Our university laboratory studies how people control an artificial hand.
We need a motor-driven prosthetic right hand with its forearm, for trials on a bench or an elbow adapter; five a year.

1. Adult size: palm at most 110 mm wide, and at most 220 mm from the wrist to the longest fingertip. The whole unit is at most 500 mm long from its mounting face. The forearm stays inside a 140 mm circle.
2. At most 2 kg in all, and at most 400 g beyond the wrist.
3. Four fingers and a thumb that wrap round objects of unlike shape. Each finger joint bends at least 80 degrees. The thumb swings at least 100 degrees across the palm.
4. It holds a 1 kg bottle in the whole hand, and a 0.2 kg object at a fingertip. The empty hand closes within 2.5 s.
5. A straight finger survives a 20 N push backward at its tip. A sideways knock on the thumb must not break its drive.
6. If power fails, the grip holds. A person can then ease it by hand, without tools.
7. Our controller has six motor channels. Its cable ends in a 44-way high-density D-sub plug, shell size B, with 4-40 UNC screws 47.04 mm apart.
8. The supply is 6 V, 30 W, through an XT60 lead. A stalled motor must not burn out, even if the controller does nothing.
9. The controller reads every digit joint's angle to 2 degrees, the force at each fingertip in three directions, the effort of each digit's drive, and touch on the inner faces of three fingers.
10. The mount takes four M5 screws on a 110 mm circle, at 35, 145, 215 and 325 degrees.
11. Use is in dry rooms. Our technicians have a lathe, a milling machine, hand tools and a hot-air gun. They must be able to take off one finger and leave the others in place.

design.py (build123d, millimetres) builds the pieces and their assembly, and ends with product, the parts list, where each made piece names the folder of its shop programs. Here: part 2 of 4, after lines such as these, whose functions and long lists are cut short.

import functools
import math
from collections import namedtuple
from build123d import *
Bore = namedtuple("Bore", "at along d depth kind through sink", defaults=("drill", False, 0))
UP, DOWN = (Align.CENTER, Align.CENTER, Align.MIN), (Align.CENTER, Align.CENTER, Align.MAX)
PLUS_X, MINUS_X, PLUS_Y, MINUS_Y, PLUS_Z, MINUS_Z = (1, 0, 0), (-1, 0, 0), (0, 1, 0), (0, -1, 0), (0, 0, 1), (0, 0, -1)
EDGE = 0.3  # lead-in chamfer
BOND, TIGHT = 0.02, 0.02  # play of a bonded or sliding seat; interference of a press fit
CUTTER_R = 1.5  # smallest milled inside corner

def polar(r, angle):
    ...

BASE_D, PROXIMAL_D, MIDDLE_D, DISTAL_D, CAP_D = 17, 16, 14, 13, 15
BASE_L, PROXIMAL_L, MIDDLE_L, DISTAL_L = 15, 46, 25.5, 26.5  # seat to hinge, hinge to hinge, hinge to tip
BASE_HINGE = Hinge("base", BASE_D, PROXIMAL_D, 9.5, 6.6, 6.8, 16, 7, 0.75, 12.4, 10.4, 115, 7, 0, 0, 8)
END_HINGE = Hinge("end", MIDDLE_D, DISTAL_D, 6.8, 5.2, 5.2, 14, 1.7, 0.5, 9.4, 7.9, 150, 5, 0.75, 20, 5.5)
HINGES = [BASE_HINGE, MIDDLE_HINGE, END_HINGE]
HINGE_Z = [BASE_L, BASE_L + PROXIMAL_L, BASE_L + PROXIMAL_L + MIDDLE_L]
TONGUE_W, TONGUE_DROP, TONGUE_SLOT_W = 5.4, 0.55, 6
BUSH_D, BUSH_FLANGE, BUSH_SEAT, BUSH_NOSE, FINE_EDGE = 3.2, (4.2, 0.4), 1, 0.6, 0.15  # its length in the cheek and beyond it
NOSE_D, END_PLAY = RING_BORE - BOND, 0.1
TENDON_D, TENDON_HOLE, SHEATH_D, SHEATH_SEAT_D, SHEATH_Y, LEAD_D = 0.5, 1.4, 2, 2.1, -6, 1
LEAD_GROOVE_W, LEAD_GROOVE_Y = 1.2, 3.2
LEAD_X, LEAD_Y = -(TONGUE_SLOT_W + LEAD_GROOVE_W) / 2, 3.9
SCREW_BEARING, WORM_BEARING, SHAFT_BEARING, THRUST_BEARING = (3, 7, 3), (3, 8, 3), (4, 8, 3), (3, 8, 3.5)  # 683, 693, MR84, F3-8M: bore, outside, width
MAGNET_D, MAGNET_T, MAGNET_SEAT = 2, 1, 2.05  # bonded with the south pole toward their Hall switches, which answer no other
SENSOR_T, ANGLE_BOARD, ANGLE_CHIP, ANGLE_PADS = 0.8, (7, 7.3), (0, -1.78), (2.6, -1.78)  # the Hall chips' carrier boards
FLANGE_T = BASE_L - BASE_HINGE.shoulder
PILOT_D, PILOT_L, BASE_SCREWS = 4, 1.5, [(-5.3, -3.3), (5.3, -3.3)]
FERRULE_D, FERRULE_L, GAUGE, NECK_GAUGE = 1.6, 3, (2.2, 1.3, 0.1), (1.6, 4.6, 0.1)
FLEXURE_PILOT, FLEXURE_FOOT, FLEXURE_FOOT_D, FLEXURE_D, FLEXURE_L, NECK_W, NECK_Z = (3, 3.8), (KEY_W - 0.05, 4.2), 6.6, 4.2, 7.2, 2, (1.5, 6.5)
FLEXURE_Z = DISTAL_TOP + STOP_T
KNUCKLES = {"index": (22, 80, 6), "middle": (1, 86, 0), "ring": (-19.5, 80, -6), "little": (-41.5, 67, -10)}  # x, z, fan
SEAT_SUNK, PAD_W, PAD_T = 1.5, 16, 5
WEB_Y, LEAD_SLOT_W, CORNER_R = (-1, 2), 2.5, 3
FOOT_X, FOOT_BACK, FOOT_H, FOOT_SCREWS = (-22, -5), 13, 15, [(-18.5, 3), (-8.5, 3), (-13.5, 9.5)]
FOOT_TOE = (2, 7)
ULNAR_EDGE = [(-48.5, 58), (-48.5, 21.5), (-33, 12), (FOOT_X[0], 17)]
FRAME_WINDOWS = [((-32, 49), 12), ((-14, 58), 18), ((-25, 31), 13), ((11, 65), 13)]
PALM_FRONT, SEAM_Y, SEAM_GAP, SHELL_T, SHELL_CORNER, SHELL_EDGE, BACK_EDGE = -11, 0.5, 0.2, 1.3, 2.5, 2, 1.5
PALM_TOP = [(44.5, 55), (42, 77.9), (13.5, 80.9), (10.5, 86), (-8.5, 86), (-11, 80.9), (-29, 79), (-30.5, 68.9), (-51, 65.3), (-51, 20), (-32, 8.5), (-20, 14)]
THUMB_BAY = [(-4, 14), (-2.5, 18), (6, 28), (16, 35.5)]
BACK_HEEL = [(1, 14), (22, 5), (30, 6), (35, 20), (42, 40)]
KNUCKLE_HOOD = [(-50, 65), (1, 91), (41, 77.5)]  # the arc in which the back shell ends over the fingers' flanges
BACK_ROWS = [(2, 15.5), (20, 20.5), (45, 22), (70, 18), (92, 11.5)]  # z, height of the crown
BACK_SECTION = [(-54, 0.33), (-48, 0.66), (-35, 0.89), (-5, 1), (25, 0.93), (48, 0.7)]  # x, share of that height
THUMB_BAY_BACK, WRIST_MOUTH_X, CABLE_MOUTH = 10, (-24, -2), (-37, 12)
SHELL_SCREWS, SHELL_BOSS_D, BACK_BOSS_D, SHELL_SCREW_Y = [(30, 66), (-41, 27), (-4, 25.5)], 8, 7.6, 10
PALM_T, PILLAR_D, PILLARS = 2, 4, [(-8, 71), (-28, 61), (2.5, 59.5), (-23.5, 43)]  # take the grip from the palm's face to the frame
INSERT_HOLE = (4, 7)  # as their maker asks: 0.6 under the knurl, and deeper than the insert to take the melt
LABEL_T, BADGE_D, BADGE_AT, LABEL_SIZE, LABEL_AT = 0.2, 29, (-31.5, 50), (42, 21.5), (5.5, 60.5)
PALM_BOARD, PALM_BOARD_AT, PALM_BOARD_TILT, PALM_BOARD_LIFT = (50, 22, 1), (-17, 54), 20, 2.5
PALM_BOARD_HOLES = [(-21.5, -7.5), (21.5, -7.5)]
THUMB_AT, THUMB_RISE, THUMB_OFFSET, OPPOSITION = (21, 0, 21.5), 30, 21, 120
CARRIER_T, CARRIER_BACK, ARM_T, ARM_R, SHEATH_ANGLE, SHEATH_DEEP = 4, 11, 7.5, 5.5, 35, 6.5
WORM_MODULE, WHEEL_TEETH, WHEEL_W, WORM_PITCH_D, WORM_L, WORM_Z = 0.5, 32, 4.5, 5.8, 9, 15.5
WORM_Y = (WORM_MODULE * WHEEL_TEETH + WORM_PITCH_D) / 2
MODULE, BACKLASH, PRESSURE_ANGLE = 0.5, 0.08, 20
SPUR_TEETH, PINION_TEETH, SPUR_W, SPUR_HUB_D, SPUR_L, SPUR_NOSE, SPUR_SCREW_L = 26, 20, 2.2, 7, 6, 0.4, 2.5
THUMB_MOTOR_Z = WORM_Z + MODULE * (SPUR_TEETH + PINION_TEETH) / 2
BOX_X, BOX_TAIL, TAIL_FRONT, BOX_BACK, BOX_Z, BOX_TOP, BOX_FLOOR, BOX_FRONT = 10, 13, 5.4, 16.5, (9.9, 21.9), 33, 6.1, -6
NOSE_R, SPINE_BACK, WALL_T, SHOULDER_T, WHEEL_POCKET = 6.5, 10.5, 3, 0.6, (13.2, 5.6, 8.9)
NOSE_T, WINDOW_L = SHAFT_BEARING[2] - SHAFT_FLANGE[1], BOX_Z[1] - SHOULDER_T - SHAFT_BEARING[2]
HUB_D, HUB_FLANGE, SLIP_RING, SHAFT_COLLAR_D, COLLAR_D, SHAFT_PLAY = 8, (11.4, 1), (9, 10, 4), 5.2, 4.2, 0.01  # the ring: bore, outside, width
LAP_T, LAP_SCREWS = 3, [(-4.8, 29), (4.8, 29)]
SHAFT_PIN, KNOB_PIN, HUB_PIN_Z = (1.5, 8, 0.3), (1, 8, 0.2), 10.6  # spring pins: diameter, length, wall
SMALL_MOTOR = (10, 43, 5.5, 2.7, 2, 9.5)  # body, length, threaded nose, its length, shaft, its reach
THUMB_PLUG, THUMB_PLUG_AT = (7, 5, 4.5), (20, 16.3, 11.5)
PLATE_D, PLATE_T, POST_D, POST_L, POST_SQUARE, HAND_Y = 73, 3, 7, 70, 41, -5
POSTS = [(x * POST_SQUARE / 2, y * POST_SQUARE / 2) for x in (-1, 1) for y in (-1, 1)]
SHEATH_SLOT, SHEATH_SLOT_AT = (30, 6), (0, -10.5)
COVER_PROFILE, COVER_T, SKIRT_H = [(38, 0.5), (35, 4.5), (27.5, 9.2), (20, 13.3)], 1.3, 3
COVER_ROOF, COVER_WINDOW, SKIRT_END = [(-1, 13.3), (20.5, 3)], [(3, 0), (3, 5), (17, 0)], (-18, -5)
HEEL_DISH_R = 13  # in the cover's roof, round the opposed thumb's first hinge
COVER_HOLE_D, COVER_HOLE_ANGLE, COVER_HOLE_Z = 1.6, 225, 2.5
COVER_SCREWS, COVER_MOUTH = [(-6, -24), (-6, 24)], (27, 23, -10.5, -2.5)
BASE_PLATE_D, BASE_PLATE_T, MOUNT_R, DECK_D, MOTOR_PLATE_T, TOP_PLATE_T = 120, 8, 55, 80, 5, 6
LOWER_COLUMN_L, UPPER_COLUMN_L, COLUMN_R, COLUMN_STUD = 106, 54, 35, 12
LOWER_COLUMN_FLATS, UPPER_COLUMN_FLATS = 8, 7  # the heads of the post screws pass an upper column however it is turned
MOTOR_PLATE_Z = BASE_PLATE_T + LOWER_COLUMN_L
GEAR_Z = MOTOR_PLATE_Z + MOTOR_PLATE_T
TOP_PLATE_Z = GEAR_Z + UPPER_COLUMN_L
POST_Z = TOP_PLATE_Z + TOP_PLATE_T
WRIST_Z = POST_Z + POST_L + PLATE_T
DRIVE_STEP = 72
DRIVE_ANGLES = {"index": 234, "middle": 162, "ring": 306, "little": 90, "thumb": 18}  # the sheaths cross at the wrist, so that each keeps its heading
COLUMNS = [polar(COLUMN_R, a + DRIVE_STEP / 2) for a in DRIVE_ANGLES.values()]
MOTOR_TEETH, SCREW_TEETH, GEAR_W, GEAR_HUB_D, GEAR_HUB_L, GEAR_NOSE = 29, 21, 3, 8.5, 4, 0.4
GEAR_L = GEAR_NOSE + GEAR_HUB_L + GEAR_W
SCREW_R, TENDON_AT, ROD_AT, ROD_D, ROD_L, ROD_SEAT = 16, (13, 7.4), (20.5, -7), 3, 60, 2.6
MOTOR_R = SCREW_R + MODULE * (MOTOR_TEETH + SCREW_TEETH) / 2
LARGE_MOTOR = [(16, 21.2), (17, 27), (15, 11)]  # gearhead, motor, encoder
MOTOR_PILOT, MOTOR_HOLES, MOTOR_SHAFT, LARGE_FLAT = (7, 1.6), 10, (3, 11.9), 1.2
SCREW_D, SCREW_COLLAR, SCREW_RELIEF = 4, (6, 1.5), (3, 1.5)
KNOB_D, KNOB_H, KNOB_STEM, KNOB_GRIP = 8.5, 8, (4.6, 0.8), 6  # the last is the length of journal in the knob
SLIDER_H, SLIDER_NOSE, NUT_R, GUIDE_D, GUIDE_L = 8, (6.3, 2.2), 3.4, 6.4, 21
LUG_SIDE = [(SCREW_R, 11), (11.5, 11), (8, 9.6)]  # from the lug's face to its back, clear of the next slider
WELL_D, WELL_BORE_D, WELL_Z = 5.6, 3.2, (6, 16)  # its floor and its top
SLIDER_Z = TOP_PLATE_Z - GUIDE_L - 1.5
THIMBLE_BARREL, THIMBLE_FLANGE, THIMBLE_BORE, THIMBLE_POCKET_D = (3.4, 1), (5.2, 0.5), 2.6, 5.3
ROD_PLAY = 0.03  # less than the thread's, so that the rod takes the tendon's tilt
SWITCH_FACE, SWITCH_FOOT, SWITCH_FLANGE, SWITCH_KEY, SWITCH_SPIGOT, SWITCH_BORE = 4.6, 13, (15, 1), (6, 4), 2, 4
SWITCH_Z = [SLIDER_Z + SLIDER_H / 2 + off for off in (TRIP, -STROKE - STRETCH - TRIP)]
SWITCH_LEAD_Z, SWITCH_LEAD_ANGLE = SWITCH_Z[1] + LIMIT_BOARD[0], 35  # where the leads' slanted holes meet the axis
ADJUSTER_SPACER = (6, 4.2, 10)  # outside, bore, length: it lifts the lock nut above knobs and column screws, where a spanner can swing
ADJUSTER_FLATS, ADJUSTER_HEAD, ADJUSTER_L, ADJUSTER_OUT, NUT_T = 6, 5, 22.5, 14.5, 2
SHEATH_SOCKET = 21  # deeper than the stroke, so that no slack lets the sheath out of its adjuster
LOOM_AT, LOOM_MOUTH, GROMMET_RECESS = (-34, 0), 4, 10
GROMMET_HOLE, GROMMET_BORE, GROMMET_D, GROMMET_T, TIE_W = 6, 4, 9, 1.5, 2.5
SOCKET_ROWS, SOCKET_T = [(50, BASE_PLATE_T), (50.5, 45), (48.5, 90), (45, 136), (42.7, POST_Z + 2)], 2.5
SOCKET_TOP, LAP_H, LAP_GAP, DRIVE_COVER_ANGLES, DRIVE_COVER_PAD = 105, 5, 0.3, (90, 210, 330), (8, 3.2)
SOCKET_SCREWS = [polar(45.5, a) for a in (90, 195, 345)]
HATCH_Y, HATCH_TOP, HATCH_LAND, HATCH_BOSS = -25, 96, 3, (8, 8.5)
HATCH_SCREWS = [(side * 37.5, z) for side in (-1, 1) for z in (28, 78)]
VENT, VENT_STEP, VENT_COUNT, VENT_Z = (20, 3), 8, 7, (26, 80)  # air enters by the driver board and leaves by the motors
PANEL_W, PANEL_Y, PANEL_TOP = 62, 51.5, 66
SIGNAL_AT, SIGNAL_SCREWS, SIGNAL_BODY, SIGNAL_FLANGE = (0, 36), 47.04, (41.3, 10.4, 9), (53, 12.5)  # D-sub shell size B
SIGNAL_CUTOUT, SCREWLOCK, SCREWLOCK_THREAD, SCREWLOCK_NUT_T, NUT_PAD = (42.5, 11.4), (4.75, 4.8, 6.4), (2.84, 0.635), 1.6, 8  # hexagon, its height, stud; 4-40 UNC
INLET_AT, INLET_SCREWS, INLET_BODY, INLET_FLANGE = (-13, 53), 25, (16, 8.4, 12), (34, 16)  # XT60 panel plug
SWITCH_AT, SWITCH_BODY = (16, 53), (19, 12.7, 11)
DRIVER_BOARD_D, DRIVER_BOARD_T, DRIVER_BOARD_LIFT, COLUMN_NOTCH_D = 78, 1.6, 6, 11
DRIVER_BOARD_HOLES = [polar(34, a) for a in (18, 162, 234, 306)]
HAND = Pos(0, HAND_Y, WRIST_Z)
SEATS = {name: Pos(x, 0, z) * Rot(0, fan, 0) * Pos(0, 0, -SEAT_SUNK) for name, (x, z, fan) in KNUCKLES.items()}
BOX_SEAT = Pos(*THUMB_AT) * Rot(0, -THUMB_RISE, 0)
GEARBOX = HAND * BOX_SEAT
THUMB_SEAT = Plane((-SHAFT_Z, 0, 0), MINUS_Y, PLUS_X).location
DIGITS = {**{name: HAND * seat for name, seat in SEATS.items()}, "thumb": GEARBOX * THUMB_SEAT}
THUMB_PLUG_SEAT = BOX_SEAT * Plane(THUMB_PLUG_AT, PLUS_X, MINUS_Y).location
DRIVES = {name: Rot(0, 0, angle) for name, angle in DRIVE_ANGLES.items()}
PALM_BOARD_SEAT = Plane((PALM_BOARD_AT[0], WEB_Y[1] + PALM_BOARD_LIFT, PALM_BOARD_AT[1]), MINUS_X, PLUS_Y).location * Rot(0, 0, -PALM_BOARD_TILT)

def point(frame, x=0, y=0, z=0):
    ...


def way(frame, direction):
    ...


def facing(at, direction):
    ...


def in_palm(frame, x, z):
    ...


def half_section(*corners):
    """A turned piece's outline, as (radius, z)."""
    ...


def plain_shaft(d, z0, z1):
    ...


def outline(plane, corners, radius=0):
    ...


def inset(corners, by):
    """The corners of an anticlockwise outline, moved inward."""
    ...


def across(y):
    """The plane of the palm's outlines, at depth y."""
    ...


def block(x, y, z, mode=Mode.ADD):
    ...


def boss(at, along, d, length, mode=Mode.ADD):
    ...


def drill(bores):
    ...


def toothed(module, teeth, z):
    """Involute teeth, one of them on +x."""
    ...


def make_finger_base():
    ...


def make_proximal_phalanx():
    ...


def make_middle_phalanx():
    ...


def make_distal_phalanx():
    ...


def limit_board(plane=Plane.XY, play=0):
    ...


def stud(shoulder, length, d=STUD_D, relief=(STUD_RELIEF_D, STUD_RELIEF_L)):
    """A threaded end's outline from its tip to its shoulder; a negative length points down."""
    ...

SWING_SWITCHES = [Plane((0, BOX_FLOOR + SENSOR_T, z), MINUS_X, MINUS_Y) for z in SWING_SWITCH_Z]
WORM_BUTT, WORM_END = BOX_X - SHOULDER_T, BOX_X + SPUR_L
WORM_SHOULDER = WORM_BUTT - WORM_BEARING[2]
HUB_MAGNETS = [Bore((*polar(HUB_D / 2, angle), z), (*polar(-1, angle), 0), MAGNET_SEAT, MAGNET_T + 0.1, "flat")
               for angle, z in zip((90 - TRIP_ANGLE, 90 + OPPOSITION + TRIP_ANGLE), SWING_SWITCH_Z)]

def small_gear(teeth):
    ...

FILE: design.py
def make_thumb_spur():
    return small_gear(SPUR_TEETH)


def make_thumb_pinion():
    return small_gear(PINION_TEETH)


# ---- Palm
def pad_corners(name):
    """A finger's pad on the frame: lower right, upper right, upper left, lower left."""
    return [in_palm(SEATS[name], x * PAD_W / 2, z) for x, z in ((1, -PAD_T), (1, 0), (-1, 0), (-1, -PAD_T))]


def frame_outline():
    index, middle, ring, little = (pad_corners(name) for name in KNUCKLES)
    by_gearbox = [in_palm(BOX_SEAT, x, z) for x, z in ((-22, 12), (-12, 13.5), (-12, BOX_Z[1]), (BOX_X - 0.5, BOX_Z[1]), (BOX_X - 0.5, BOX_TOP), (22, BOX_TOP))]
    knuckles = [*index[:3], middle[0], *middle[1:], *ring[1:], (ring[3][0] - 1, little[1][1] + 0.5), *little[1:]]
    return [(FOOT_X[0], 0), (FOOT_TOE[0], 0), FOOT_TOE, (FOOT_X[1], FOOT_TOE[1] + 2), (FOOT_X[1], FOOT_H + 3), *by_gearbox, (36, 63), (36, 69), *knuckles, *ULNAR_EDGE]


FOOT_OUTLINE = [(FOOT_X[0], 0), (FOOT_X[1], 0), (FOOT_X[1], FOOT_H), (FOOT_X[0], FOOT_H)]
BOARD_BOSS_D = 5
BOARD_BOSSES = [point(PALM_BOARD_SEAT, x, y) for x, y in PALM_BOARD_HOLES]
FRAME_BACK_HOLES = [
    *[Bore((x, WEB_Y[1], z), MINUS_Y, 2.7, WEB_Y[1] - WEB_Y[0], through=True) for x, z in SHELL_SCREWS],
    *[Bore(point(BOX_SEAT, x, WEB_Y[1] - THUMB_AT[1], z), MINUS_Y, 3, WEB_Y[1] - WEB_Y[0], "tap", True) for x, z in LAP_SCREWS],
    *[Bore(at, MINUS_Y, 2, at[1] - WEB_Y[0], "tap", True) for at in BOARD_BOSSES]]
PAD_HOLES = [Bore((0, 0, 0), MINUS_Z, PILOT_D, PILOT_L + 0.7, sink=4.5), Bore((0, SHEATH_Y, 0), MINUS_Z, 2.4, PAD_T, through=True),
             *[Bore((x, y, 0), MINUS_Z, 2.2, PAD_T, through=True) for x, y in BASE_SCREWS]]
FRAME_EDGE_HOLES = [
    *[b._replace(at=point(seat, *b.at), along=way(seat, b.along)) for seat in SEATS.values() for b in PAD_HOLES],
    *[Bore((x, y, 0), PLUS_Z, 3, 8, "tap") for x, y in FOOT_SCREWS]]


def frame_web():
    corners = frame_outline()
    inside = [b for a, b, c in zip([corners[-1], *corners], corners, [*corners[1:], corners[0]]) if (Vector(b) - Vector(a)).cross(Vector(c) - Vector(b)).Z < 0]
    with BuildSketch(across(WEB_Y[1])) as web:
        Polygon(*corners, align=None)
        fillet([v for v in web.vertices() if any(math.dist((v.X, v.Y), c) < 0.01 for c in inside)], CUTTER_R)
        for at, d in FRAME_WINDOWS:
            with Locations(at):
                Circle(d / 2, mode=Mode.SUBTRACT)
    return web.sketch


def make_palm_frame():
    with BuildPart() as frame:
        extrude(frame_web(), WEB_Y[1] - WEB_Y[0])
        for name in KNUCKLES:
            extrude(outline(across(0), pad_corners(name)), PAD_W / 2, both=True)
        with Locations(*[seat * Pos(LEAD_X, LEAD_GROOVE_Y, -PAD_T / 2) for seat in SEATS.values()]):
            Box(LEAD_SLOT_W, PAD_W, PAD_T + 2, align=(Align.CENTER, Align.MIN, Align.CENTER), mode=Mode.SUBTRACT)
        extrude(outline(across(WEB_Y[1]), FOOT_OUTLINE), FOOT_BACK - WEB_Y[1], dir=PLUS_Y)
        for at in BOARD_BOSSES:
            boss(at, MINUS_Y, BOARD_BOSS_D, PALM_BOARD_LIFT)
        drill([*FRAME_BACK_HOLES, *FRAME_EDGE_HOLES])
    return frame.part


def cut_shell_mouths():
    """Where the fingers' flanges and the frame's foot leave the shells."""
    for seat in SEATS.values():
        boss(point(seat, z=-1), way(seat, PLUS_Z), BASE_D + 0.6, 12, Mode.SUBTRACT)
    block(WRIST_MOUTH_X, (PALM_FRONT + PALM_T, FOOT_BACK + 0.5), (0, FOOT_H + 5), Mode.SUBTRACT)


def thumb_window(y):
    return outline(across(y), [(0, 0), (60, 0), (60, 50), (36, 52.5), (14, 39), (2, 29), (-5.5, 19), (-5.5, 10)])


def make_palm_shell():
    corners = [*PALM_TOP, *THUMB_BAY]
    with BuildPart() as shell:
        extrude(outline(across(PALM_FRONT), corners, SHELL_CORNER), SEAM_Y - SEAM_GAP / 2 - PALM_FRONT, dir=PLUS_Y)
        fillet(shell.faces().sort_by(Axis.Y)[0].edges(), SHELL_EDGE)
        extrude(outline(across(PALM_FRONT + PALM_T), inset(corners, SHELL_T), SHELL_CORNER - SHELL_T), -2 * PALM_FRONT, dir=PLUS_Y, mode=Mode.SUBTRACT)
        extrude(thumb_window(PALM_FRONT + PALM_T + 0.1), -2 * PALM_FRONT, dir=PLUS_Y, mode=Mode.SUBTRACT)
        cut_shell_mouths()
        for x, z in PILLARS:
            boss((x, WEB_Y[0], z), MINUS_Y, PILLAR_D, WEB_Y[0] - PALM_FRONT - SHELL_T / 2)
        for x, z in SHELL_SCREWS:
            boss((x, WEB_Y[0], z), MINUS_Y, SHELL_BOSS_D, WEB_Y[0] - PALM_FRONT - SHELL_T / 2)
            drill([Bore((x, WEB_Y[0], z), MINUS_Y, *INSERT_HOLE)])
    return shell.part


@functools.cache
def back_of_hand(lower=0):
    """The crowned back, lofted from the wrist to the knuckles."""
    with BuildPart() as back:
        for z, height in BACK_ROWS:
            with BuildSketch(Plane.XY.offset(z)):
                with BuildLine():
                    crown = Spline(*[(x, share * height - lower) for x, share in BACK_SECTION])
                    Polyline(crown @ 1, (BACK_SECTION[-1][0], -5), (BACK_SECTION[0][0], -5), crown @ 0)
                make_face()
        loft()
    return back.part


def make_back_shell():
    corners, seam, high = [*PALM_TOP, *BACK_HEEL], SEAM_Y + SEAM_GAP / 2, 30
    with BuildPart() as wall:
        extrude(outline(across(0), corners, SHELL_CORNER), high, dir=PLUS_Y)
        extrude(outline(across(0), inset(corners, SHELL_T), SHELL_CORNER - SHELL_T), high, dir=PLUS_Y, mode=Mode.SUBTRACT)
    with BuildPart() as room:
        add(back_of_hand(SHELL_T + 0.2))
        add(wall.part, mode=Mode.SUBTRACT)
        for x, z in SHELL_SCREWS:
            boss((x, WEB_Y[1], z), PLUS_Y, BACK_BOSS_D, high, Mode.SUBTRACT)
    with BuildPart() as shell:
        with BuildSketch(across(seam)):
            with BuildLine():
                ThreePointArc(*KNUCKLE_HOOD)
                Line(*KNUCKLE_HOOD[::2])
            make_face()
            add(outline(Plane.XY, corners, SHELL_CORNER))
        extrude(amount=high, dir=PLUS_Y)
        add(back_of_hand(), mode=Mode.INTERSECT)
        fillet(shell.faces().filter_by(GeomType.BSPLINE).sort_by(SortBy.AREA)[-1].edges(), BACK_EDGE)  # the crown rolls over into the sides
        cut_shell_mouths()
        extrude(thumb_window(0), THUMB_BAY_BACK, dir=PLUS_Y, mode=Mode.SUBTRACT)
        add(room.part, mode=Mode.SUBTRACT)
        boss((CABLE_MOUTH[0], 0, CABLE_MOUTH[1]), PLUS_Y, 9, high, Mode.SUBTRACT)
        for x, z in SHELL_SCREWS:
            boss((x, WEB_Y[1], z), PLUS_Y, BACK_BOSS_D, SHELL_SCREW_Y - WEB_Y[1])
            drill([Bore((x, 0, z), PLUS_Y, 2.9, high), Bore((x, SHELL_SCREW_Y, z), PLUS_Y, 5.2, high)])
        with Locations(THUMB_PLUG_SEAT):
            Box(*THUMB_PLUG[:2], 2.4, align=DOWN)  # pad for the thumb's plug
    return shell.part


def make_round_label():
    with BuildPart() as label:
        Cylinder(BADGE_D / 2, LABEL_T, align=UP)
    return label.part


def make_oblong_label():
    with BuildPart() as label:
        with BuildSketch():
            RectangleRounded(*LABEL_SIZE, 0.5)
        extrude(amount=LABEL_T)
    return label.part


def make_palm_board():
    with BuildPart() as board:
        with BuildSketch():
            RectangleRounded(*PALM_BOARD[:2], 1)
            with Locations(*PALM_BOARD_HOLES):
                Circle(2.2 / 2, mode=Mode.SUBTRACT)
        extrude(amount=PALM_BOARD[2])
    return board.part


# ---- Wrist
WRIST_PLATE_HOLES = [
    *[Bore((x, y, PLATE_T), MINUS_Z, 3.4, PLATE_T, through=True) for x, y in [*POSTS, *[(x, y + HAND_Y) for x, y in FOOT_SCREWS]]],
    *[Bore((x, y, PLATE_T), MINUS_Z, 2.9, PLATE_T, through=True) for x, y in COVER_SCREWS]]


def make_wrist_plate():
    with BuildPart() as plate:
        with BuildSketch():
            Circle(PLATE_D / 2)
            with Locations(SHEATH_SLOT_AT):
                SlotOverall(*SHEATH_SLOT, mode=Mode.SUBTRACT)
        extrude(amount=PLATE_T)
        drill(WRIST_PLATE_HOLES)
    return plate.part


THUMB_SWUNG = Pos(0, HAND_Y, 0) * BOX_SEAT * Rot(0, 0, -OPPOSITION) * THUMB_SEAT


def heel_dish(wall):
    """Room for the heels of the thumb's cheeks, which swing out behind the hinge as it bends."""
    with Locations(THUMB_SWUNG * Pos(0, 0, BASE_L)):
        Sphere(HEEL_DISH_R + wall, mode=Mode.SUBTRACT)


def scoop(wall):
    """Room for the thumb and its carrier's flange at the end of the swing."""
    play = EDGE + wall
    with Locations(THUMB_SWUNG * Pos(0, 0, FLANGE_T + play)):
        Cylinder(math.hypot(BASE_D, TONGUE_W) / 2 + play, PROXIMAL_L, align=UP, mode=Mode.SUBTRACT)
        Box(BASE_D + 2 * play, 2 * (CARRIER_BACK + play), CARRIER_T + 2 * play, align=DOWN, mode=Mode.SUBTRACT)
    heel_dish(wall)


def make_wrist_cover():
    (rim, _), top, (ridge, eave) = COVER_PROFILE[0], COVER_PROFILE[-1][1], COVER_ROOF
    roof = lambda drop: [(ridge[0], ridge[1] - drop), (eave[0] - drop, eave[1] - drop / 2), (eave[0] - drop, -10), (50, -10), (50, 20), (ridge[0], 20)]
    with BuildPart() as room:
        revolve(half_section((0, -5), (PLATE_D / 2 + EDGE, -5), (PLATE_D / 2 + EDGE, 0), (PLATE_D / 2 - 1, 0), *[(r - COVER_T, z - COVER_T * 0.7) for r, z in COVER_PROFILE[1:-1]],
                             (COVER_PROFILE[-1][0] - 0.5, top - COVER_T), (0, top - COVER_T)), Axis.Z)
        extrude(outline(Plane.XZ, roof(COVER_T)), rim + 1, both=True, mode=Mode.SUBTRACT)
        scoop(COVER_T)
        for x, y in COVER_SCREWS:
            boss((x, y, 0), PLUS_Z, SHELL_BOSS_D, top, Mode.SUBTRACT)
    with BuildPart() as window:
        extrude(outline(Plane.XZ, COVER_WINDOW), rim + 1, both=True)
        heel_dish(COVER_T)
    with BuildPart() as cover:
        with BuildSketch(Plane.XZ):
            with BuildLine():
                slope = Spline(*COVER_PROFILE[1:])
                Polyline(slope @ 1, (0, top), (0, -SKIRT_H), (rim, -SKIRT_H), COVER_PROFILE[0], slope @ 0)  # a steeper band runs round its foot
            make_face()
        revolve(axis=Axis.Z)
        skirt = [(SKIRT_END[0], -SKIRT_H - 0.1), (SKIRT_END[1], 0), (50, 0), (50, -10), (SKIRT_END[0], -10)]
        for waste in (roof(0), skirt):
            extrude(outline(Plane.XZ, waste), rim + 1, both=True, mode=Mode.SUBTRACT)
        add(window.part, mode=Mode.SUBTRACT)
        scoop(0)
        add(room.part, mode=Mode.SUBTRACT)
        with BuildSketch():
            with Locations(COVER_MOUTH[2:]):
                RectangleRounded(*COVER_MOUTH[:2], 1.5)
            with Locations(*POSTS[2:]):
                Circle(POST_D / 2)
        extrude(amount=top + 1, mode=Mode.SUBTRACT)
        drill([Bore((x, y, 0), PLUS_Z, *INSERT_HOLE) for x, y in COVER_SCREWS])
        drill([Bore((*polar(rim, COVER_HOLE_ANGLE), COVER_HOLE_Z), (*polar(-1, COVER_HOLE_ANGLE), 0), COVER_HOLE_D, 5)])
    return cover.part


POST_PROFILE = plain_shaft(POST_D, 0, POST_L)
POST_THREADS = [Bore((0, 0, 0), PLUS_Z, 3, 8, "tap"), Bore((0, 0, POST_L), MINUS_Z, 3, 8, "tap")]


def make_post():
    with BuildPart() as post:
        revolve(half_section(*POST_PROFILE), Axis.Z)
        drill(POST_THREADS)
    return post.part


# ---- Forearm
def each_drive(*bores):
    return [b._replace(at=point(drive, *b.at)) for b in bores for drive in DRIVES.values()]


def deck(d, thickness):
    return half_section(*plain_shaft(d, 0, thickness))


def grommet_seat(thickness):
    return [Bore((*LOOM_AT, 0), PLUS_Z, GROMMET_HOLE, thickness, through=True), Bore((*LOOM_AT, 0), PLUS_Z, GROMMET_RECESS, thickness - GROMMET_T, "flat")]


def loom_mouth():
    """Opens the grommet's hole to the rim: the cables are laid in with their plugs on."""
    with BuildSketch() as mouth:
        with Locations((-DECK_D / 2, 0)):
            SlotCenterToCenter(DECK_D + 2 * LOOM_AT[0], LOOM_MOUTH)
    return mouth.sketch


TOP_PLATE_SEATS = each_drive(Bore((SCREW_R, 0, TOP_PLATE_T), MINUS_Z, SCREW_BEARING[1] + BOND, SCREW_BEARING[2], "seat", sink=7.6))
TOP_PLATE_HOLES = [
    *each_drive(Bore((SCREW_R, 0, 0), PLUS_Z, 5, TOP_PLATE_T, through=True), Bore((*ROD_AT, 0), PLUS_Z, ROD_D + BOND, ROD_L - UPPER_COLUMN_L - ROD_SEAT + 0.1, "ream", sink=3.6),
                Bore((*TENDON_AT, 0), PLUS_Z, 4, TOP_PLATE_T, "tap", True)),
    *[Bore((x, y, 0), PLUS_Z, 4.3, TOP_PLATE_T, through=True) for x, y in COLUMNS],
    *[Bore((x, y, 0), PLUS_Z, 3.4, TOP_PLATE_T, through=True, sink=6.8) for x, y in POSTS],
    *grommet_seat(TOP_PLATE_T)]
TOP_PLATE_RIM = [Bore((*polar(DECK_D / 2, a), TOP_PLATE_T / 2), (*polar(-1, a), 0), 3, 6, "tap") for a in DRIVE_COVER_ANGLES]


def switch_key(play=0):
    with BuildSketch() as key:
        SlotOverall(SWITCH_KEY[0] + play, SWITCH_KEY[1] + play)
    return key.sketch


def make_top_plate():
    with BuildPart() as plate:
        revolve(deck(DECK_D, TOP_PLATE_T), Axis.Z)
        drill([*TOP_PLATE_SEATS, *TOP_PLATE_HOLES, *TOP_PLATE_RIM])
        extrude(loom_mouth(), TOP_PLATE_T, mode=Mode.SUBTRACT)
        extrude(switch_key(), SWITCH_SPIGOT + EDGE, mode=Mode.SUBTRACT)
    return plate.part


MOTOR_PLATE_TOP = [
    *each_drive(Bore((SCREW_R, 0, MOTOR_PLATE_T), MINUS_Z, SCREW_BEARING[1] + BOND, SCREW_BEARING[2] + 0.2, "seat", sink=7.6),  # this bearing is bonded where it settles
                Bore((SCREW_R, 0, MOTOR_PLATE_T), MINUS_Z, 5, MOTOR_PLATE_T, through=True),
                Bore((*ROD_AT, MOTOR_PLATE_T), MINUS_Z, ROD_D + BOND, ROD_SEAT, "ream", sink=3.6),
                Bore((MOTOR_R, 0, MOTOR_PLATE_T), MINUS_Z, 3.6, MOTOR_PLATE_T, through=True),
                *[Bore((MOTOR_R + side * MOTOR_HOLES / 2, 0, MOTOR_PLATE_T), MINUS_Z, 2.2, MOTOR_PLATE_T, through=True, sink=4.5) for side in (-1, 1)]),
    *[Bore((x, y, MOTOR_PLATE_T), MINUS_Z, 4.3, MOTOR_PLATE_T, through=True) for x, y in COLUMNS],
    Bore((0, 0, MOTOR_PLATE_T), MINUS_Z, SWITCH_FOOT, MOTOR_PLATE_T, through=True)]
MOTOR_PLATE_UNDER = [*each_drive(Bore((MOTOR_R, 0, 0), PLUS_Z, MOTOR_PILOT[0] + BOND, MOTOR_PILOT[1] + 0.2, "seat", sink=7.6)), *grommet_seat(MOTOR_PLATE_T)]


def make_motor_plate():
    with BuildPart() as plate:
        revolve(deck(DECK_D, MOTOR_PLATE_T), Axis.Z)
        drill([*MOTOR_PLATE_TOP, *MOTOR_PLATE_UNDER])
        extrude(loom_mouth(), MOTOR_PLATE_T, mode=Mode.SUBTRACT)
    return plate.part


COLUMN_HEAD_SUNK, SOCKET_HEAD_SUNK = 4.5, 3
BASE_PLATE_HOLES = [
    *[b for x, y in COLUMNS for b in (Bore((x, y, 0), PLUS_Z, 4.5, BASE_PLATE_T, through=True), Bore((x, y, 0), PLUS_Z, 8, COLUMN_HEAD_SUNK, "flat"))],
    *[b for x, y in SOCKET_SCREWS for b in (Bore((x, y, 0), PLUS_Z, 3.2, BASE_PLATE_T, through=True), Bore((x, y, 0), PLUS_Z, 6.5, SOCKET_HEAD_SUNK, "flat"))],
    *[Bore((x, y, 0), PLUS_Z, 3, BASE_PLATE_T, "tap", True) for x, y in DRIVER_BOARD_HOLES],
    *[Bore((*polar(MOUNT_R, a), 0), PLUS_Z, 5.5, BASE_PLATE_T, through=True) for a in (35, 145, 215, 325)]]  # M5, for a bench or an elbow adapter


def make_base_plate():
    with BuildPart() as plate:
        revolve(deck(BASE_PLATE_D, BASE_PLATE_T), Axis.Z)
        drill(BASE_PLATE_HOLES)
    return plate.part


def hexagon(flats, z=0):
    with BuildSketch(Plane.XY.offset(z)) as section:
        RegularPolygon(flats / 2, 6, major_radius=False)
    return section.sketch


COLUMN_THREAD = 10.5
COLUMN_THREADS = [Bore((0, 0, 0), PLUS_Z, 4, COLUMN_THREAD, "tap"), Bore((0, 0, UPPER_COLUMN_L), MINUS_Z, 4, COLUMN_THREAD, "tap")]
COLUMN_STUD_PROFILE = stud(LOWER_COLUMN_L, COLUMN_STUD, 4, SCREW_RELIEF)

def make_lower_column():
    with BuildPart() as column:
        extrude(hexagon(LOWER_COLUMN_FLATS), LOWER_COLUMN_L)
        revolve(half_section(*COLUMN_STUD_PROFILE, (0, LOWER_COLUMN_L)), Axis.Z)
        drill(COLUMN_THREADS[:1])
    return column.part


def make_upper_column():
    with BuildPart() as column:
        extrude(hexagon(UPPER_COLUMN_FLATS), UPPER_COLUMN_L)
        drill(COLUMN_THREADS)
    return column.part


COLLAR_Z = (UPPER_COLUMN_L - THRUST_BEARING[2] - SCREW_COLLAR[1], UPPER_COLUMN_L - THRUST_BEARING[2])
SCREW_THREAD = (GEAR_L, COLLAR_Z[0] - SCREW_RELIEF[1])
KNOB_Z = UPPER_COLUMN_L + TOP_PLATE_T + END_PLAY / 2
SCREW_END = KNOB_Z + KNOB_GRIP
SCREW_PROFILE = [
    *plain_shaft(SCREW_BEARING[0], -SCREW_BEARING[2], 0)[:3], (SCREW_BEARING[0] / 2, GEAR_L), (SCREW_D / 2 - EDGE, GEAR_L), (SCREW_D / 2, GEAR_L + EDGE), (SCREW_D / 2, SCREW_THREAD[1]),
    (SCREW_RELIEF[0] / 2, SCREW_THREAD[1]), (SCREW_RELIEF[0] / 2, COLLAR_Z[0]), *[(SCREW_COLLAR[0] / 2, z) for z in COLLAR_Z],
    (SCREW_BEARING[0] / 2, COLLAR_Z[1]), *plain_shaft(SCREW_BEARING[0], 0, SCREW_END)[3:]]
SCREW_FLAT_Z = (GEAR_NOSE, GEAR_NOSE + GEAR_HUB_L)
SCREW_PIN_HOLE = Bore((SCREW_BEARING[0] / 2, 0, KNOB_Z + KNOB_GRIP / 2), MINUS_X, KNOB_PIN[0], SCREW_BEARING[0], through=True)


def make_lead_screw():
    """M4 x 0.7. The collar puts the tendon's pull into a thrust bearing under the top plate."""
    with BuildPart() as screw:
        revolve(half_section(*SCREW_PROFILE), Axis.Z)
        block((LARGE_FLAT, SCREW_D), (-SCREW_D, SCREW_D), SCREW_FLAT_Z, Mode.SUBTRACT)
        drill([SCREW_PIN_HOLE])
    return screw.part


KNOB_TOP = KNOB_STEM[1] + KNOB_H
KNOB_PROFILE = [*plain_shaft(KNOB_STEM[0], 0, 1)[:3], (KNOB_STEM[0] / 2, KNOB_STEM[1]), *plain_shaft(KNOB_D, KNOB_STEM[1], KNOB_TOP)[1:]]
KNOB_BORE = Bore((0, 0, 0), PLUS_Z, SCREW_BEARING[0] + BOND, KNOB_GRIP, "ream", sink=SCREW_BEARING[0] + BOND + 2 * FINE_EDGE)
KNOB_PIN_HOLE = Bore((KNOB_D / 2, 0, KNOB_GRIP / 2), MINUS_X, KNOB_PIN[0], KNOB_D, through=True)


def make_release_knob():
    """Knurled, and in reach between the posts: with the power off, four turns take the force out of a grip. It lies low, far under the free sheaths."""
    with BuildPart() as knob:
        revolve(half_section(*KNOB_PROFILE), Axis.Z)
        drill([KNOB_BORE, KNOB_PIN_HOLE])
    return knob.part


GEAR_SET_SCREW = Bore((GEAR_HUB_D / 2, 0, GEAR_NOSE + GEAR_HUB_L / 2), MINUS_X, 2.5, GEAR_HUB_D, "tap", True)


def gear_bore(nose):
    start = 0 if nose else GEAR_NOSE
    return Bore((0, 0, start), PLUS_Z, MOTOR_SHAFT[0] + BOND, GEAR_L - start, "ream", True, MOTOR_SHAFT[0] + BOND + 2 * EDGE)


def drive_gear(teeth, nose):
    with BuildPart() as gear:
        if nose:
            boss((0, 0, 0), PLUS_Z, COLLAR_D, GEAR_NOSE)  # bears on the bearing's inner ring
        boss((0, 0, GEAR_NOSE), PLUS_Z, GEAR_HUB_D, GEAR_HUB_L)
        extrude(toothed(MODULE, teeth, GEAR_L - GEAR_W), GEAR_W)
        drill([gear_bore(nose), GEAR_SET_SCREW])
    return gear.part


def make_motor_gear():
    return drive_gear(MOTOR_TEETH, False)


def make_screw_gear():
    return drive_gear(SCREW_TEETH, True)


LUG_X = TENDON_AT[0] - THIMBLE_BARREL[1] / 2
SLIDER_HOLES = [Bore((SCREW_R, 0, SLIDER_H), MINUS_Z, SCREW_D, SLIDER_H, "tap", True), Bore((*ROD_AT, GUIDE_L), MINUS_Z, ROD_D + ROD_PLAY, GUIDE_L, "ream", True, 3.7),
                Bore((*TENDON_AT, WELL_Z[1]), MINUS_Z, WELL_BORE_D, WELL_Z[1] - WELL_Z[0], "flat", sink=WELL_BORE_D + 2 * EDGE)]
SLIDER_MAGNET = Bore((SLIDER_NOSE[0], 0, SLIDER_H / 2), PLUS_X, MAGNET_SEAT, MAGNET_T, "flat")
LUG_THREAD = Bore((LUG_X, TENDON_AT[1], SLIDER_H / 2), MINUS_X, 2.5, 6, "tap", True)
LUG_POCKET = Bore((SCREW_R, TENDON_AT[1], SLIDER_H / 2), MINUS_X, THIMBLE_POCKET_D, SCREW_R - LUG_X, "flat")


def slider_plan():
    (x, y), (nose, half), guide = ROD_AT, SLIDER_NOSE, GUIDE_D / 2 + 0.2
    with BuildSketch() as plan:
        Polygon((nose, -half), (SCREW_R - NUT_R, -NUT_R), (x - guide, y - guide), (x + guide, y - guide), (x + guide, y + 1), (SCREW_R + NUT_R, NUT_R),
                (SCREW_R, NUT_R), *LUG_SIDE, (nose, half), align=None)
        fillet(plan.vertices().filter_by(lambda v: abs(v.Y - NUT_R) < EDGE), CUTTER_R + 0.1)
        fillet(plan.vertices().filter_by(lambda v: v.Y < -half), CORNER_R)
    return plan.sketch


def make_slider():
    """The nut. Its guide is two and a half times as long as the tendon is off the screw."""
    # The thimble's flange shuts the tendon's eye into a pocket of the lug, and a well above it keeps slack braid off the screw's thread
    with BuildPart() as slider:
        extrude(slider_plan(), SLIDER_H)
        boss((*ROD_AT, 0), PLUS_Z, GUIDE_D, GUIDE_L)
        boss((*TENDON_AT, 0), PLUS_Z, WELL_D, WELL_Z[1])
        drill([*SLIDER_HOLES, SLIDER_MAGNET, LUG_POCKET, LUG_THREAD])
    return slider.part


THIMBLE_L = THIMBLE_BARREL[1] + THIMBLE_FLANGE[1]
THIMBLE_PROFILE = [(THIMBLE_BARREL[0] / 2, 0), (THIMBLE_BARREL[0] / 2, THIMBLE_BARREL[1]), (THIMBLE_FLANGE[0] / 2, THIMBLE_BARREL[1]), (THIMBLE_FLANGE[0] / 2, THIMBLE_L)]
THIMBLE_HOLE = Bore((0, 0, 0), PLUS_Z, THIMBLE_BORE, THIMBLE_L, through=True)


def make_tendon_thimble():
    """Lies in the eye that is spliced into the tendon's lower end. Without it the eye draws through sheath and pulleys."""
    with BuildPart() as thimble:
        revolve(half_section((0, 0), *THIMBLE_PROFILE, (0, THIMBLE_L)), Axis.Z)
        drill([THIMBLE_HOLE])
    return thimble.part


ADJUSTER_STUD = stud(0, -ADJUSTER_L, 4, SCREW_RELIEF)
ADJUSTER_BORES = [Bore((0, 0, ADJUSTER_HEAD), MINUS_Z, SHEATH_SEAT_D, SHEATH_SOCKET, "flat"),
                  Bore((0, 0, -ADJUSTER_L), PLUS_Z, TENDON_HOLE, ADJUSTER_L + ADJUSTER_HEAD - SHEATH_SOCKET, through=True, sink=TENDON_HOLE + 2 * EDGE)]


def make_sheath_adjuster():
    with BuildPart() as adjuster:
        extrude(hexagon(ADJUSTER_FLATS), ADJUSTER_HEAD)
        revolve(half_section(*ADJUSTER_STUD, (0, 0)), Axis.Z)
        drill(ADJUSTER_BORES)
    return adjuster.part


SPACER_PROFILE = [(ADJUSTER_SPACER[0] / 2, z) for z in (0, ADJUSTER_SPACER[2])]
SPACER_BORE = Bore((0, 0, 0), PLUS_Z, *ADJUSTER_SPACER[1:], through=True)


def make_adjuster_spacer():
    with BuildPart() as spacer:
        boss((0, 0, 0), PLUS_Z, *ADJUSTER_SPACER[::2])
        drill([SPACER_BORE])
    return spacer.part


def switch_seats(z=0):
    """On a face of the column, their pads toward each other."""
    return [Plane((SWITCH_FACE - SENSOR_T, 0, at - z), along, PLUS_X) for at, along in zip(SWITCH_Z, (MINUS_Z, PLUS_Z))]


def make_switch_column():
    """Holds the ten limit switches of the sliders; their leads go down its bore."""
    with BuildPart() as column:
        with BuildSketch():
            RegularPolygon(SWITCH_FACE, len(DRIVES), major_radius=False, rotation=DRIVE_ANGLES["thumb"] + DRIVE_STEP / 2)
        extrude(amount=UPPER_COLUMN_L)
        boss((0, 0, 0), PLUS_Z, *SWITCH_FLANGE)
        boss((0, 0, 0), MINUS_Z, SWITCH_FOOT - 0.3, MOTOR_PLATE_T)
        extrude(Pos(0, 0, UPPER_COLUMN_L) * switch_key(-0.2), SWITCH_SPIGOT)
        for drive in DRIVES.values():
            for seat in switch_seats(GEAR_Z):
                extrude(drive * limit_board(seat, 0.3), SENSOR_T, mode=Mode.SUBTRACT)
            boss((0, 0, SWITCH_LEAD_Z - GEAR_Z), way(drive * Rot(0, SWITCH_LEAD_ANGLE, 0), PLUS_Z), 1.6, SWITCH_FOOT, Mode.SUBTRACT)
        boss((0, 0, -MOTOR_PLATE_T), PLUS_Z, SWITCH_BORE, SWITCH_LEAD_Z - MOTOR_PLATE_Z + 5, Mode.SUBTRACT)
    return column.part


PANEL_SCREWS, SCREWLOCKS = ([(at[0] + side * apart / 2, at[1]) for side in (-1, 1)] for at, apart in ((INLET_AT, INLET_SCREWS), (SIGNAL_AT, SIGNAL_SCREWS)))


@functools.cache
def forearm(wall=0):
    with BuildPart() as body:
        with BuildSketch(Plane.XZ):
            with BuildLine():
                flank = Spline(*[(r - wall, z) for r, z in SOCKET_ROWS])
                Polyline(flank @ 1, (0, SOCKET_ROWS[-1][1]), (0, BASE_PLATE_T), flank @ 0)
            make_face()
        revolve(axis=Axis.Z)
        with BuildSketch(across(PANEL_Y - wall)):
            with Locations((0, BASE_PLATE_T)):
                Rectangle(PANEL_W - 2 * wall, PANEL_TOP - BASE_PLATE_T - wall, align=(Align.CENTER, Align.MIN))
            fillet(vertices().group_by(Axis.Y)[-1], 6 - wall)
        extrude(amount=PANEL_Y / 2)  # connector panel
    return body.part


def forearm_between(bottom, top, wall=0):
    with BuildPart() as length:
        add(forearm(wall))
        boss((0, 0, bottom), PLUS_Z, BASE_PLATE_D, top - bottom, Mode.INTERSECT)
    return length.part


DRIVE_COVER_SCREWS = [Pos(0, 0, TOP_PLATE_Z) * facing(b.at, -Vector(b.along)) * Pos(0, 0, DRIVE_COVER_PAD[1]) for b in TOP_PLATE_RIM]


def make_drive_cover():
    """Slides up over the posts, and lays open the gears, sliders and tendons."""
    with BuildPart() as cover:
        add(forearm_between(SOCKET_TOP + LAP_GAP, SOCKET_ROWS[-1][1]))
        add(forearm_between(SOCKET_TOP, SOCKET_TOP + LAP_H + LAP_GAP, (SOCKET_T - LAP_GAP) / 2), mode=Mode.SUBTRACT)
        add(forearm(SOCKET_T), mode=Mode.SUBTRACT)
        with Locations(*DRIVE_COVER_SCREWS):
            Cylinder(DRIVE_COVER_PAD[0] / 2, DRIVE_COVER_PAD[1], align=DOWN)
            Cylinder(3.4 / 2, 2 * DRIVE_COVER_PAD[1], mode=Mode.SUBTRACT)
    return cover.part


def cut_vents(rows, toward):
    with BuildSketch(Plane.XZ) as vents:
        with Locations(*[(0, z) for z in rows]):
            with GridLocations(VENT_STEP, 0, VENT_COUNT, 1):
                SlotOverall(*VENT, rotation=90)
    extrude(vents.sketch, BASE_PLATE_D / 2, dir=toward, mode=Mode.SUBTRACT)


def hatch_bosses(y, length):
    """Pads for the hatch's screws, from a face at y, webbed to the wall."""
    with BuildPart() as pads:
        for x, z in HATCH_SCREWS:
            with BuildSketch(across(y)):
                with Locations((x + math.copysign(HATCH_BOSS[0], x), z)):
                    SlotCenterToCenter(2 * HATCH_BOSS[0], HATCH_BOSS[0])
            extrude(amount=-length)
        add(forearm(SOCKET_T / 2), mode=Mode.INTERSECT)
    return pads.part


def make_forearm_socket():
    with BuildPart() as socket:
        add(forearm_between(BASE_PLATE_T, SOCKET_TOP))
        add(forearm_between(SOCKET_TOP, SOCKET_TOP + LAP_H, (SOCKET_T + LAP_GAP) / 2))
        add(forearm(SOCKET_T), mode=Mode.SUBTRACT)
        block((-BASE_PLATE_D, BASE_PLATE_D), (-BASE_PLATE_D, HATCH_Y), (0, HATCH_TOP), Mode.SUBTRACT)
        add(hatch_bosses(HATCH_Y, HATCH_BOSS[1]))
        drill([Bore((x, HATCH_Y, z), PLUS_Y, *INSERT_HOLE) for x, z in HATCH_SCREWS])
        cut_vents(VENT_Z[1:], PLUS_Y)
        for x, y in SOCKET_SCREWS:
            boss((x, y, BASE_PLATE_T), PLUS_Z, 8, 12)
            drill([Bore((x, y, BASE_PLATE_T), PLUS_Z, 2.3, 10)])
        for x, z in PANEL_SCREWS:
            boss((x, PANEL_Y, z), MINUS_Y, 6.5, 9.5)
            drill([Bore((x, PANEL_Y, z), MINUS_Y, 2.3, 9.5)])
        for x, z in SCREWLOCKS:  # a pocket holds each screwlock's nut
            seat = across(PANEL_Y - SOCKET_T).location * Pos(x, z)
            with Locations(seat * Pos(math.copysign(1.5, x), 0)):
                Box(NUT_PAD, NUT_PAD, SCREWLOCK_NUT_T, align=UP)
            extrude(seat * hexagon(SCREWLOCK[0] + 0.25), SCREWLOCK_NUT_T, mode=Mode.SUBTRACT)
        with BuildSketch(across(PANEL_Y)):
            for at, (width, height, _) in ((INLET_AT, INLET_BODY), (SWITCH_AT, SWITCH_BODY)):
                with Locations(at):
                    Rectangle(width + 0.3, height + 0.3)
            with Locations(SIGNAL_AT):
                RectangleRounded(*SIGNAL_CUTOUT, 1)
            with Locations(*SCREWLOCKS):
                Circle(3 / 2)
        extrude(amount=SOCKET_T + SCREWLOCK_NUT_T, mode=Mode.SUBTRACT)
    return socket.part


def make_socket_hatch():
    """Goes on last: the driver board's plugs and its fuse are reached through its opening."""
    with BuildPart() as hatch:
        add(forearm_between(BASE_PLATE_T + LAP_GAP, HATCH_TOP - LAP_GAP))
        add(forearm(SOCKET_T), mode=Mode.SUBTRACT)
        block((-BASE_PLATE_D, BASE_PLATE_D), (HATCH_Y, BASE_PLATE_D), (0, HATCH_TOP), Mode.SUBTRACT)
        add(hatch_bosses(HATCH_Y, -HATCH_LAND))
        cut_vents(VENT_Z, MINUS_Y)
        for x, z in HATCH_SCREWS:
            drill([Bore((x, HATCH_Y, z), MINUS_Y, 2.9, HATCH_LAND), Bore((x, HATCH_Y - HATCH_LAND, z), MINUS_Y, 5.2, -HATCH_Y)])
    return hatch.part


def make_driver_board():
    with BuildPart() as board:
        with BuildSketch() as plan:
            Circle(DRIVER_BOARD_D / 2)
            with Locations(*COLUMNS):
                Circle(COLUMN_NOTCH_D / 2, mode=Mode.SUBTRACT)
            fillet(plan.vertices(), 1)
            with Locations(*DRIVER_BOARD_HOLES):
                Circle(3.2 / 2, mode=Mode.SUBTRACT)
        extrude(amount=DRIVER_BOARD_T)
    return board.part


# ---- Bought parts
def tube(outside, bore, length, z=0):
    with BuildPart() as ring:
        with BuildSketch(Plane.XY.offset(z)):
            Circle(outside / 2)
            Circle(bore / 2, mode=Mode.SUBTRACT)
        extrude(amount=length)
    return ring.part


def inner_ring(size):
    bore, outside, width = size
    return tube(bore + 0.32 * (outside - bore), bore, width)


def outer_ring(size, flange=None):
    bore, outside, width = size
    race, shield = bore / 2 + 0.17 * (outside - bore), outside / 2 - 0.15 * (outside - bore)
    with BuildPart() as ring:
        revolve(half_section((shield, 0), (outside / 2, 0), (outside / 2, width), (shield, width), (shield, 0.9 * width), (race, 0.9 * width), (race, 0.1 * width), (shield, 0.1 * width)), Axis.Z)
        if flange:
            add(tube(flange[0], outside, flange[1], width - flange[1]))
    return ring.part


def thrust_washers():
    """A thrust bearing's shaft washer with its ball cage, and its housing washer."""
    bore, outside, width = THRUST_BEARING
    with BuildPart() as turning:
        add(tube(outside - 0.2, bore, 1))
        add(tube(outside - 0.6, bore + 0.6, width - 2 - BOND, 1))
    return turning.part, tube(outside, bore + 0.2, 1, width - 1)


def dowel(d, length):
    with BuildPart() as pin:
        Cylinder(d / 2, length, align=UP)
        chamfer(pin.edges().filter_by(GeomType.CIRCLE), min(d, length) / 10)
    return pin.part


def small_box(size):
    with BuildPart() as body:
        Box(*size, align=UP)
    return body.part


def screw(d, length, head, key):
    """head: its outline from the shank to the axis, as (radius, z)."""
    with BuildPart() as bolt:
        revolve(half_section((0, -length), (0.38 * d, -length), (d / 2, 0.12 * d - length), *head), Axis.Z)
        top = head[-1][1]
        extrude(hexagon(key, top), -min(0.55 * d, 0.39 * length), mode=Mode.SUBTRACT)
    return bolt.part


def cap_screw(d, length):  # ISO 4762
    r, key = {2: (1.9, 1.5), 3: (2.75, 2.5), 4: (3.5, 3)}[d]
    return screw(d, length, [(d / 2, 0), (r, 0), (r, 0.9 * d), (0.91 * r, d), (0, d)], key)


def button_screw(d, length):  # ISO 7380
    r, high, key = {2.5: (2.35, 1.4, 1.5), 3: (2.85, 1.65, 2)}[d]
    return screw(d, length, [(d / 2, 0), (r, 0), (r, 0.15 * high), (0.91 * r, 0.4 * high), (0.7 * r, 0.75 * high), (0.45 * r, high), (0, high)], key)


def countersunk_screw(d, length):  # ISO 10642
    return screw(d, length, [(d / 2, -0.62 * d), (1.12 * d, 0), (0, 0)], {2: 1.3, 3: 2}[d])


def set_screw(d, length):  # ISO 4026
    return screw(d, length, [(d / 2, 0), (0, 0)], {2: 0.9, 2.5: 1.3}[d])


def tapping_screw(length):  # 2.9 mm, pan head
    with BuildPart() as bolt:
        revolve(half_section((0, -length), (0.3, -length), (1.45, 2.3 - length), (1.45, 0), (2.75, 0), (2.75, 1.4), (1.8, 2.4), (0, 2.4)), Axis.Z)
        with Locations((0, 0, 2.4)):
            Box(3, 0.6, 1.3, align=DOWN, mode=Mode.SUBTRACT)
            Box(0.6, 3, 1.3, align=DOWN, mode=Mode.SUBTRACT)
    return bolt.part


def make_grommet():
    with BuildPart() as grommet:
        with Locations((0, 0, GROMMET_T / 2), (0, 0, -1.5 * GROMMET_T)):
            Cylinder(GROMMET_D / 2, GROMMET_T)
        fillet(grommet.edges().filter_by(GeomType.CIRCLE), 0.4 * GROMMET_T)
        Cylinder(GROMMET_HOLE / 2, GROMMET_T, align=DOWN)
        Cylinder(GROMMET_BORE / 2, 6 * GROMMET_T, mode=Mode.SUBTRACT)
    return grommet.part


def make_cable_tie():
    with BuildPart() as tie:
        Cylinder(GROMMET_BORE / 2 + 1, TIE_W, align=DOWN)
        block((GROMMET_BORE / 2, GROMMET_D / 2), (-1.6, 1.6), (-TIE_W - 1, 0))
        Cylinder(GROMMET_BORE / 2, TIE_W, align=DOWN, mode=Mode.SUBTRACT)
    return tie.part


def make_lock_nut():  # ISO 4035 M4
    with BuildPart() as nut:
        extrude(hexagon(7), NUT_T)
        Cylinder(4 / 2, NUT_T, align=UP, mode=Mode.SUBTRACT)
    return nut.part


def spring_pin(d, length, wall):  # ISO 8752
    with BuildPart() as pin:
        Cylinder(d / 2, length)
        chamfer(pin.edges().filter_by(GeomType.CIRCLE), 1.2 * wall, 0.5 * wall)
        Cylinder(d / 2 - wall, length, mode=Mode.SUBTRACT)
        with Locations((0, -d / 2, 0)):
            Box(0.6 * wall, d, length, mode=Mode.SUBTRACT)
    return pin.part


def make_screwlock():
    flats, height, stud_l = SCREWLOCK
    with BuildPart() as lock:
        extrude(hexagon(flats), height)
        boss((0, 0, 0), MINUS_Z, SCREWLOCK_THREAD[0], stud_l)
        boss((0, 0, height), MINUS_Z, SCREWLOCK_THREAD[0], height - 1, Mode.SUBTRACT)
    return lock.part


def make_screwlock_nut():
    with BuildPart() as nut:
        extrude(hexagon(SCREWLOCK[0]), -SCREWLOCK_NUT_T)
        boss((0, 0, 0), MINUS_Z, SCREWLOCK_THREAD[0], SCREWLOCK_NUT_T, Mode.SUBTRACT)
    return nut.part


MOTOR_L = sum(length for _, length in LARGE_MOTOR)
SHAFT_ROOT = 5  # how far a gearhead's output shaft is drawn into its case


def make_flexion_motor():
    with BuildPart() as motor:
        boss((0, 0, 0), PLUS_Z, *MOTOR_PILOT)
        z = 0
        for d, length in LARGE_MOTOR:
            boss((0, 0, z), MINUS_Z, d, length)
            z -= length
        drill([Bore((0, 0, -SHAFT_ROOT), PLUS_Z, MOTOR_SHAFT[0] + 0.05, 2 * SHAFT_ROOT), *[Bore((side * MOTOR_HOLES / 2, 0, 0), MINUS_Z, 2, 4) for side in (-1, 1)]])
    return motor.part


def output_shaft(d, reach, flat, flat_from):
    with BuildPart() as shaft:
        revolve(half_section(*plain_shaft(d, -SHAFT_ROOT, reach)), Axis.Z)
        block((flat, d), (-d, d), (flat_from, reach), Mode.SUBTRACT)
    return shaft.part


def make_opposition_motor():
    d, length, nose, nose_l, shaft, _ = SMALL_MOTOR
    with BuildPart() as motor:
        boss((0, 0, 0), MINUS_Z, d, length)
        boss((0, 0, 0), PLUS_Z, nose, nose_l)
        drill([Bore((0, 0, -SHAFT_ROOT), PLUS_Z, shaft + 0.05, 2 * SHAFT_ROOT)])
    return motor.part


FLANGE_SHEET = 1


def panel_socket(body, flange, screws_apart, mouth):
    width, height, depth = body
    with BuildPart() as socket:
        with BuildSketch():
            RectangleRounded(*flange, 1.5)
            with Locations((-screws_apart / 2, 0), (screws_apart / 2, 0)):
                Circle(3.1 / 2, mode=Mode.SUBTRACT)
        extrude(amount=FLANGE_SHEET)
        Box(width, height, depth, align=DOWN)
        with BuildSketch(Plane.XY.offset(FLANGE_SHEET)) as shroud:
            Trapezoid(*mouth, 80)  # keyed
            fillet(shroud.vertices(), 2)
            offset(amount=-0.7, mode=Mode.SUBTRACT)
        extrude(amount=6)
    return socket.part


def make_power_switch():
    with BuildPart() as switch:
        Box(*SWITCH_BODY, align=DOWN)
        Box(21, 15, 2, align=UP)
        extrude(outline(Plane.XZ, [(-8.3, 2), (8.3, 2), (8.3, 5.1), (-8.3, 3.1)]), 5, both=True)
        with Locations((-3.5, 0, -SWITCH_BODY[2]), (3.5, 0, -SWITCH_BODY[2])):
            Box(0.8, 4.8, 6.1, align=DOWN)
    return switch.part


# ---- Where the pieces stand
FINGERS = list(KNUCKLES)
SLEEVED = ["index", "ring", "little"]
ALONG_X = Plane.YZ.location
JOINTS = [(name, hinge, DIGITS[name] * Pos(0, 0, z)) for name in DIGITS for hinge, z in zip(HINGES, HINGE_Z)]
PROXIMALS, MIDDLES, DISTALS = ([frame for _, hinge, frame in JOINTS if hinge is which] for which in HINGES)
HINGE_BUSHES = [frame * facing((side * (hinge.cheek + BUSH_SEAT), 0, 0), (side, 0, 0)) for _, hinge, frame in JOINTS for side in (-1, 1)]
AXLES = {length: [frame * ALONG_X * Pos(0, 0, -length / 2) for _, hinge, frame in JOINTS if hinge.axle_l == length] for length in (BASE_HINGE.axle_l, END_HINGE.axle_l)}
ANGLE_SENSORS = [frame * Plane((-hinge.cheek, 0, hinge.floor), PLUS_Y, PLUS_X).location for _, hinge, frame in JOINTS]
FLEXURES = [distal * Pos(0, 0, FLEXURE_Z) for distal in DISTALS]
STOP_GAUGE_Y = -(FLEXURE_FOOT[1] + GAUGE[1] + END_PLAY) / 2
NECK_GAUGES = [flexure * Rot(0, 0, turn) * Pos(0, NECK_W / 2, sum(NECK_Z) / 2) * Rot(-90, 0, 0) for flexure in FLEXURES for turn in (0, 90)]
WORM_AXIS = GEARBOX * Pos(0, WORM_Y, WORM_Z) * Rot(0, 90, 0) * Rot(0, 0, 90)
SMALL_MOTOR_FACE = GEARBOX * Pos(BOX_X - WALL_T, WORM_Y, THUMB_MOTOR_Z) * Rot(0, 90, 0) * Rot(0, 0, 180)
SPURS = [WORM_AXIS * Pos(0, 0, BOX_X), SMALL_MOTOR_FACE * Pos(0, 0, WALL_T)]
WORM_BEARINGS = [WORM_AXIS * Pos(0, 0, z) for z in (-WORM_BUTT, WORM_SHOULDER)]
NOSE_BEARING, INNER_BEARING = (GEARBOX * Pos(0, 0, z) for z in (-NOSE_T, WINDOW_L))
MOTOR_FACES = [drive * Pos(MOTOR_R, 0, MOTOR_PLATE_Z) for drive in DRIVES.values()]
MOTOR_GEARS = [face * Pos(0, 0, MOTOR_PLATE_T) for face in MOTOR_FACES]
LEAD_SCREWS = [drive * Pos(SCREW_R, 0, GEAR_Z) for drive in DRIVES.values()]
SCREW_BEARINGS = [s * Pos(0, 0, z - SCREW_BEARING[2]) for s in LEAD_SCREWS for z in (0, POST_Z - GEAR_Z)]
SLIDERS = [drive * Pos(0, 0, SLIDER_Z) for drive in DRIVES.values()]
THIMBLES = [slider * facing(LUG_THREAD.at, PLUS_X) for slider in SLIDERS]
ADJUSTERS = [drive * Pos(*TENDON_AT, POST_Z) for drive in DRIVES.values()]
MAGNETS = [
    *[slider * facing(SLIDER_MAGNET.at, PLUS_X) for slider in SLIDERS],
    *[GEARBOX * facing(b.at, b.along) * Pos(0, 0, b.depth - MAGNET_T) for b in HUB_MAGNETS]]
LIMIT_SWITCHES = [*[drive * seat.location for drive in DRIVES.values() for seat in switch_seats()], *[GEARBOX * seat.location for seat in SWING_SWITCHES]]
SET_SCREWS = [gear * facing((LARGE_FLAT + 3, 0, GEAR_SET_SCREW.at[2]), PLUS_X) for gear in [*MOTOR_GEARS, *LEAD_SCREWS]]
INSERTS = [
    *[HAND * facing((x, WEB_Y[0], z), PLUS_Y) for x, z in SHELL_SCREWS], *[facing((x, y, WRIST_Z), MINUS_Z) for x, y in COVER_SCREWS],
    *[facing((x, HATCH_Y, z), MINUS_Y) for x, z in HATCH_SCREWS]]
DRIVER_BOARD_Z = BASE_PLATE_T + DRIVER_BOARD_LIFT
PLATE_Z = WRIST_Z - PLATE_T
TIE_Z = POST_Z - 2 * GROMMET_T  # under the grommet, where it takes a pull on the cables


def on_panel(at, out=0):
    return Plane((at[0], PANEL_Y + out, at[1]), MINUS_X, PLUS_Y).location


def from_below(x, y, z):
    return Pos(x, y, z) * Rot(180, 0, 0)


if __name__ == "__main__":
    finger_base, proximal, middle, distal = make_finger_base(), make_proximal_phalanx(), make_middle_phalanx(), make_distal_phalanx()
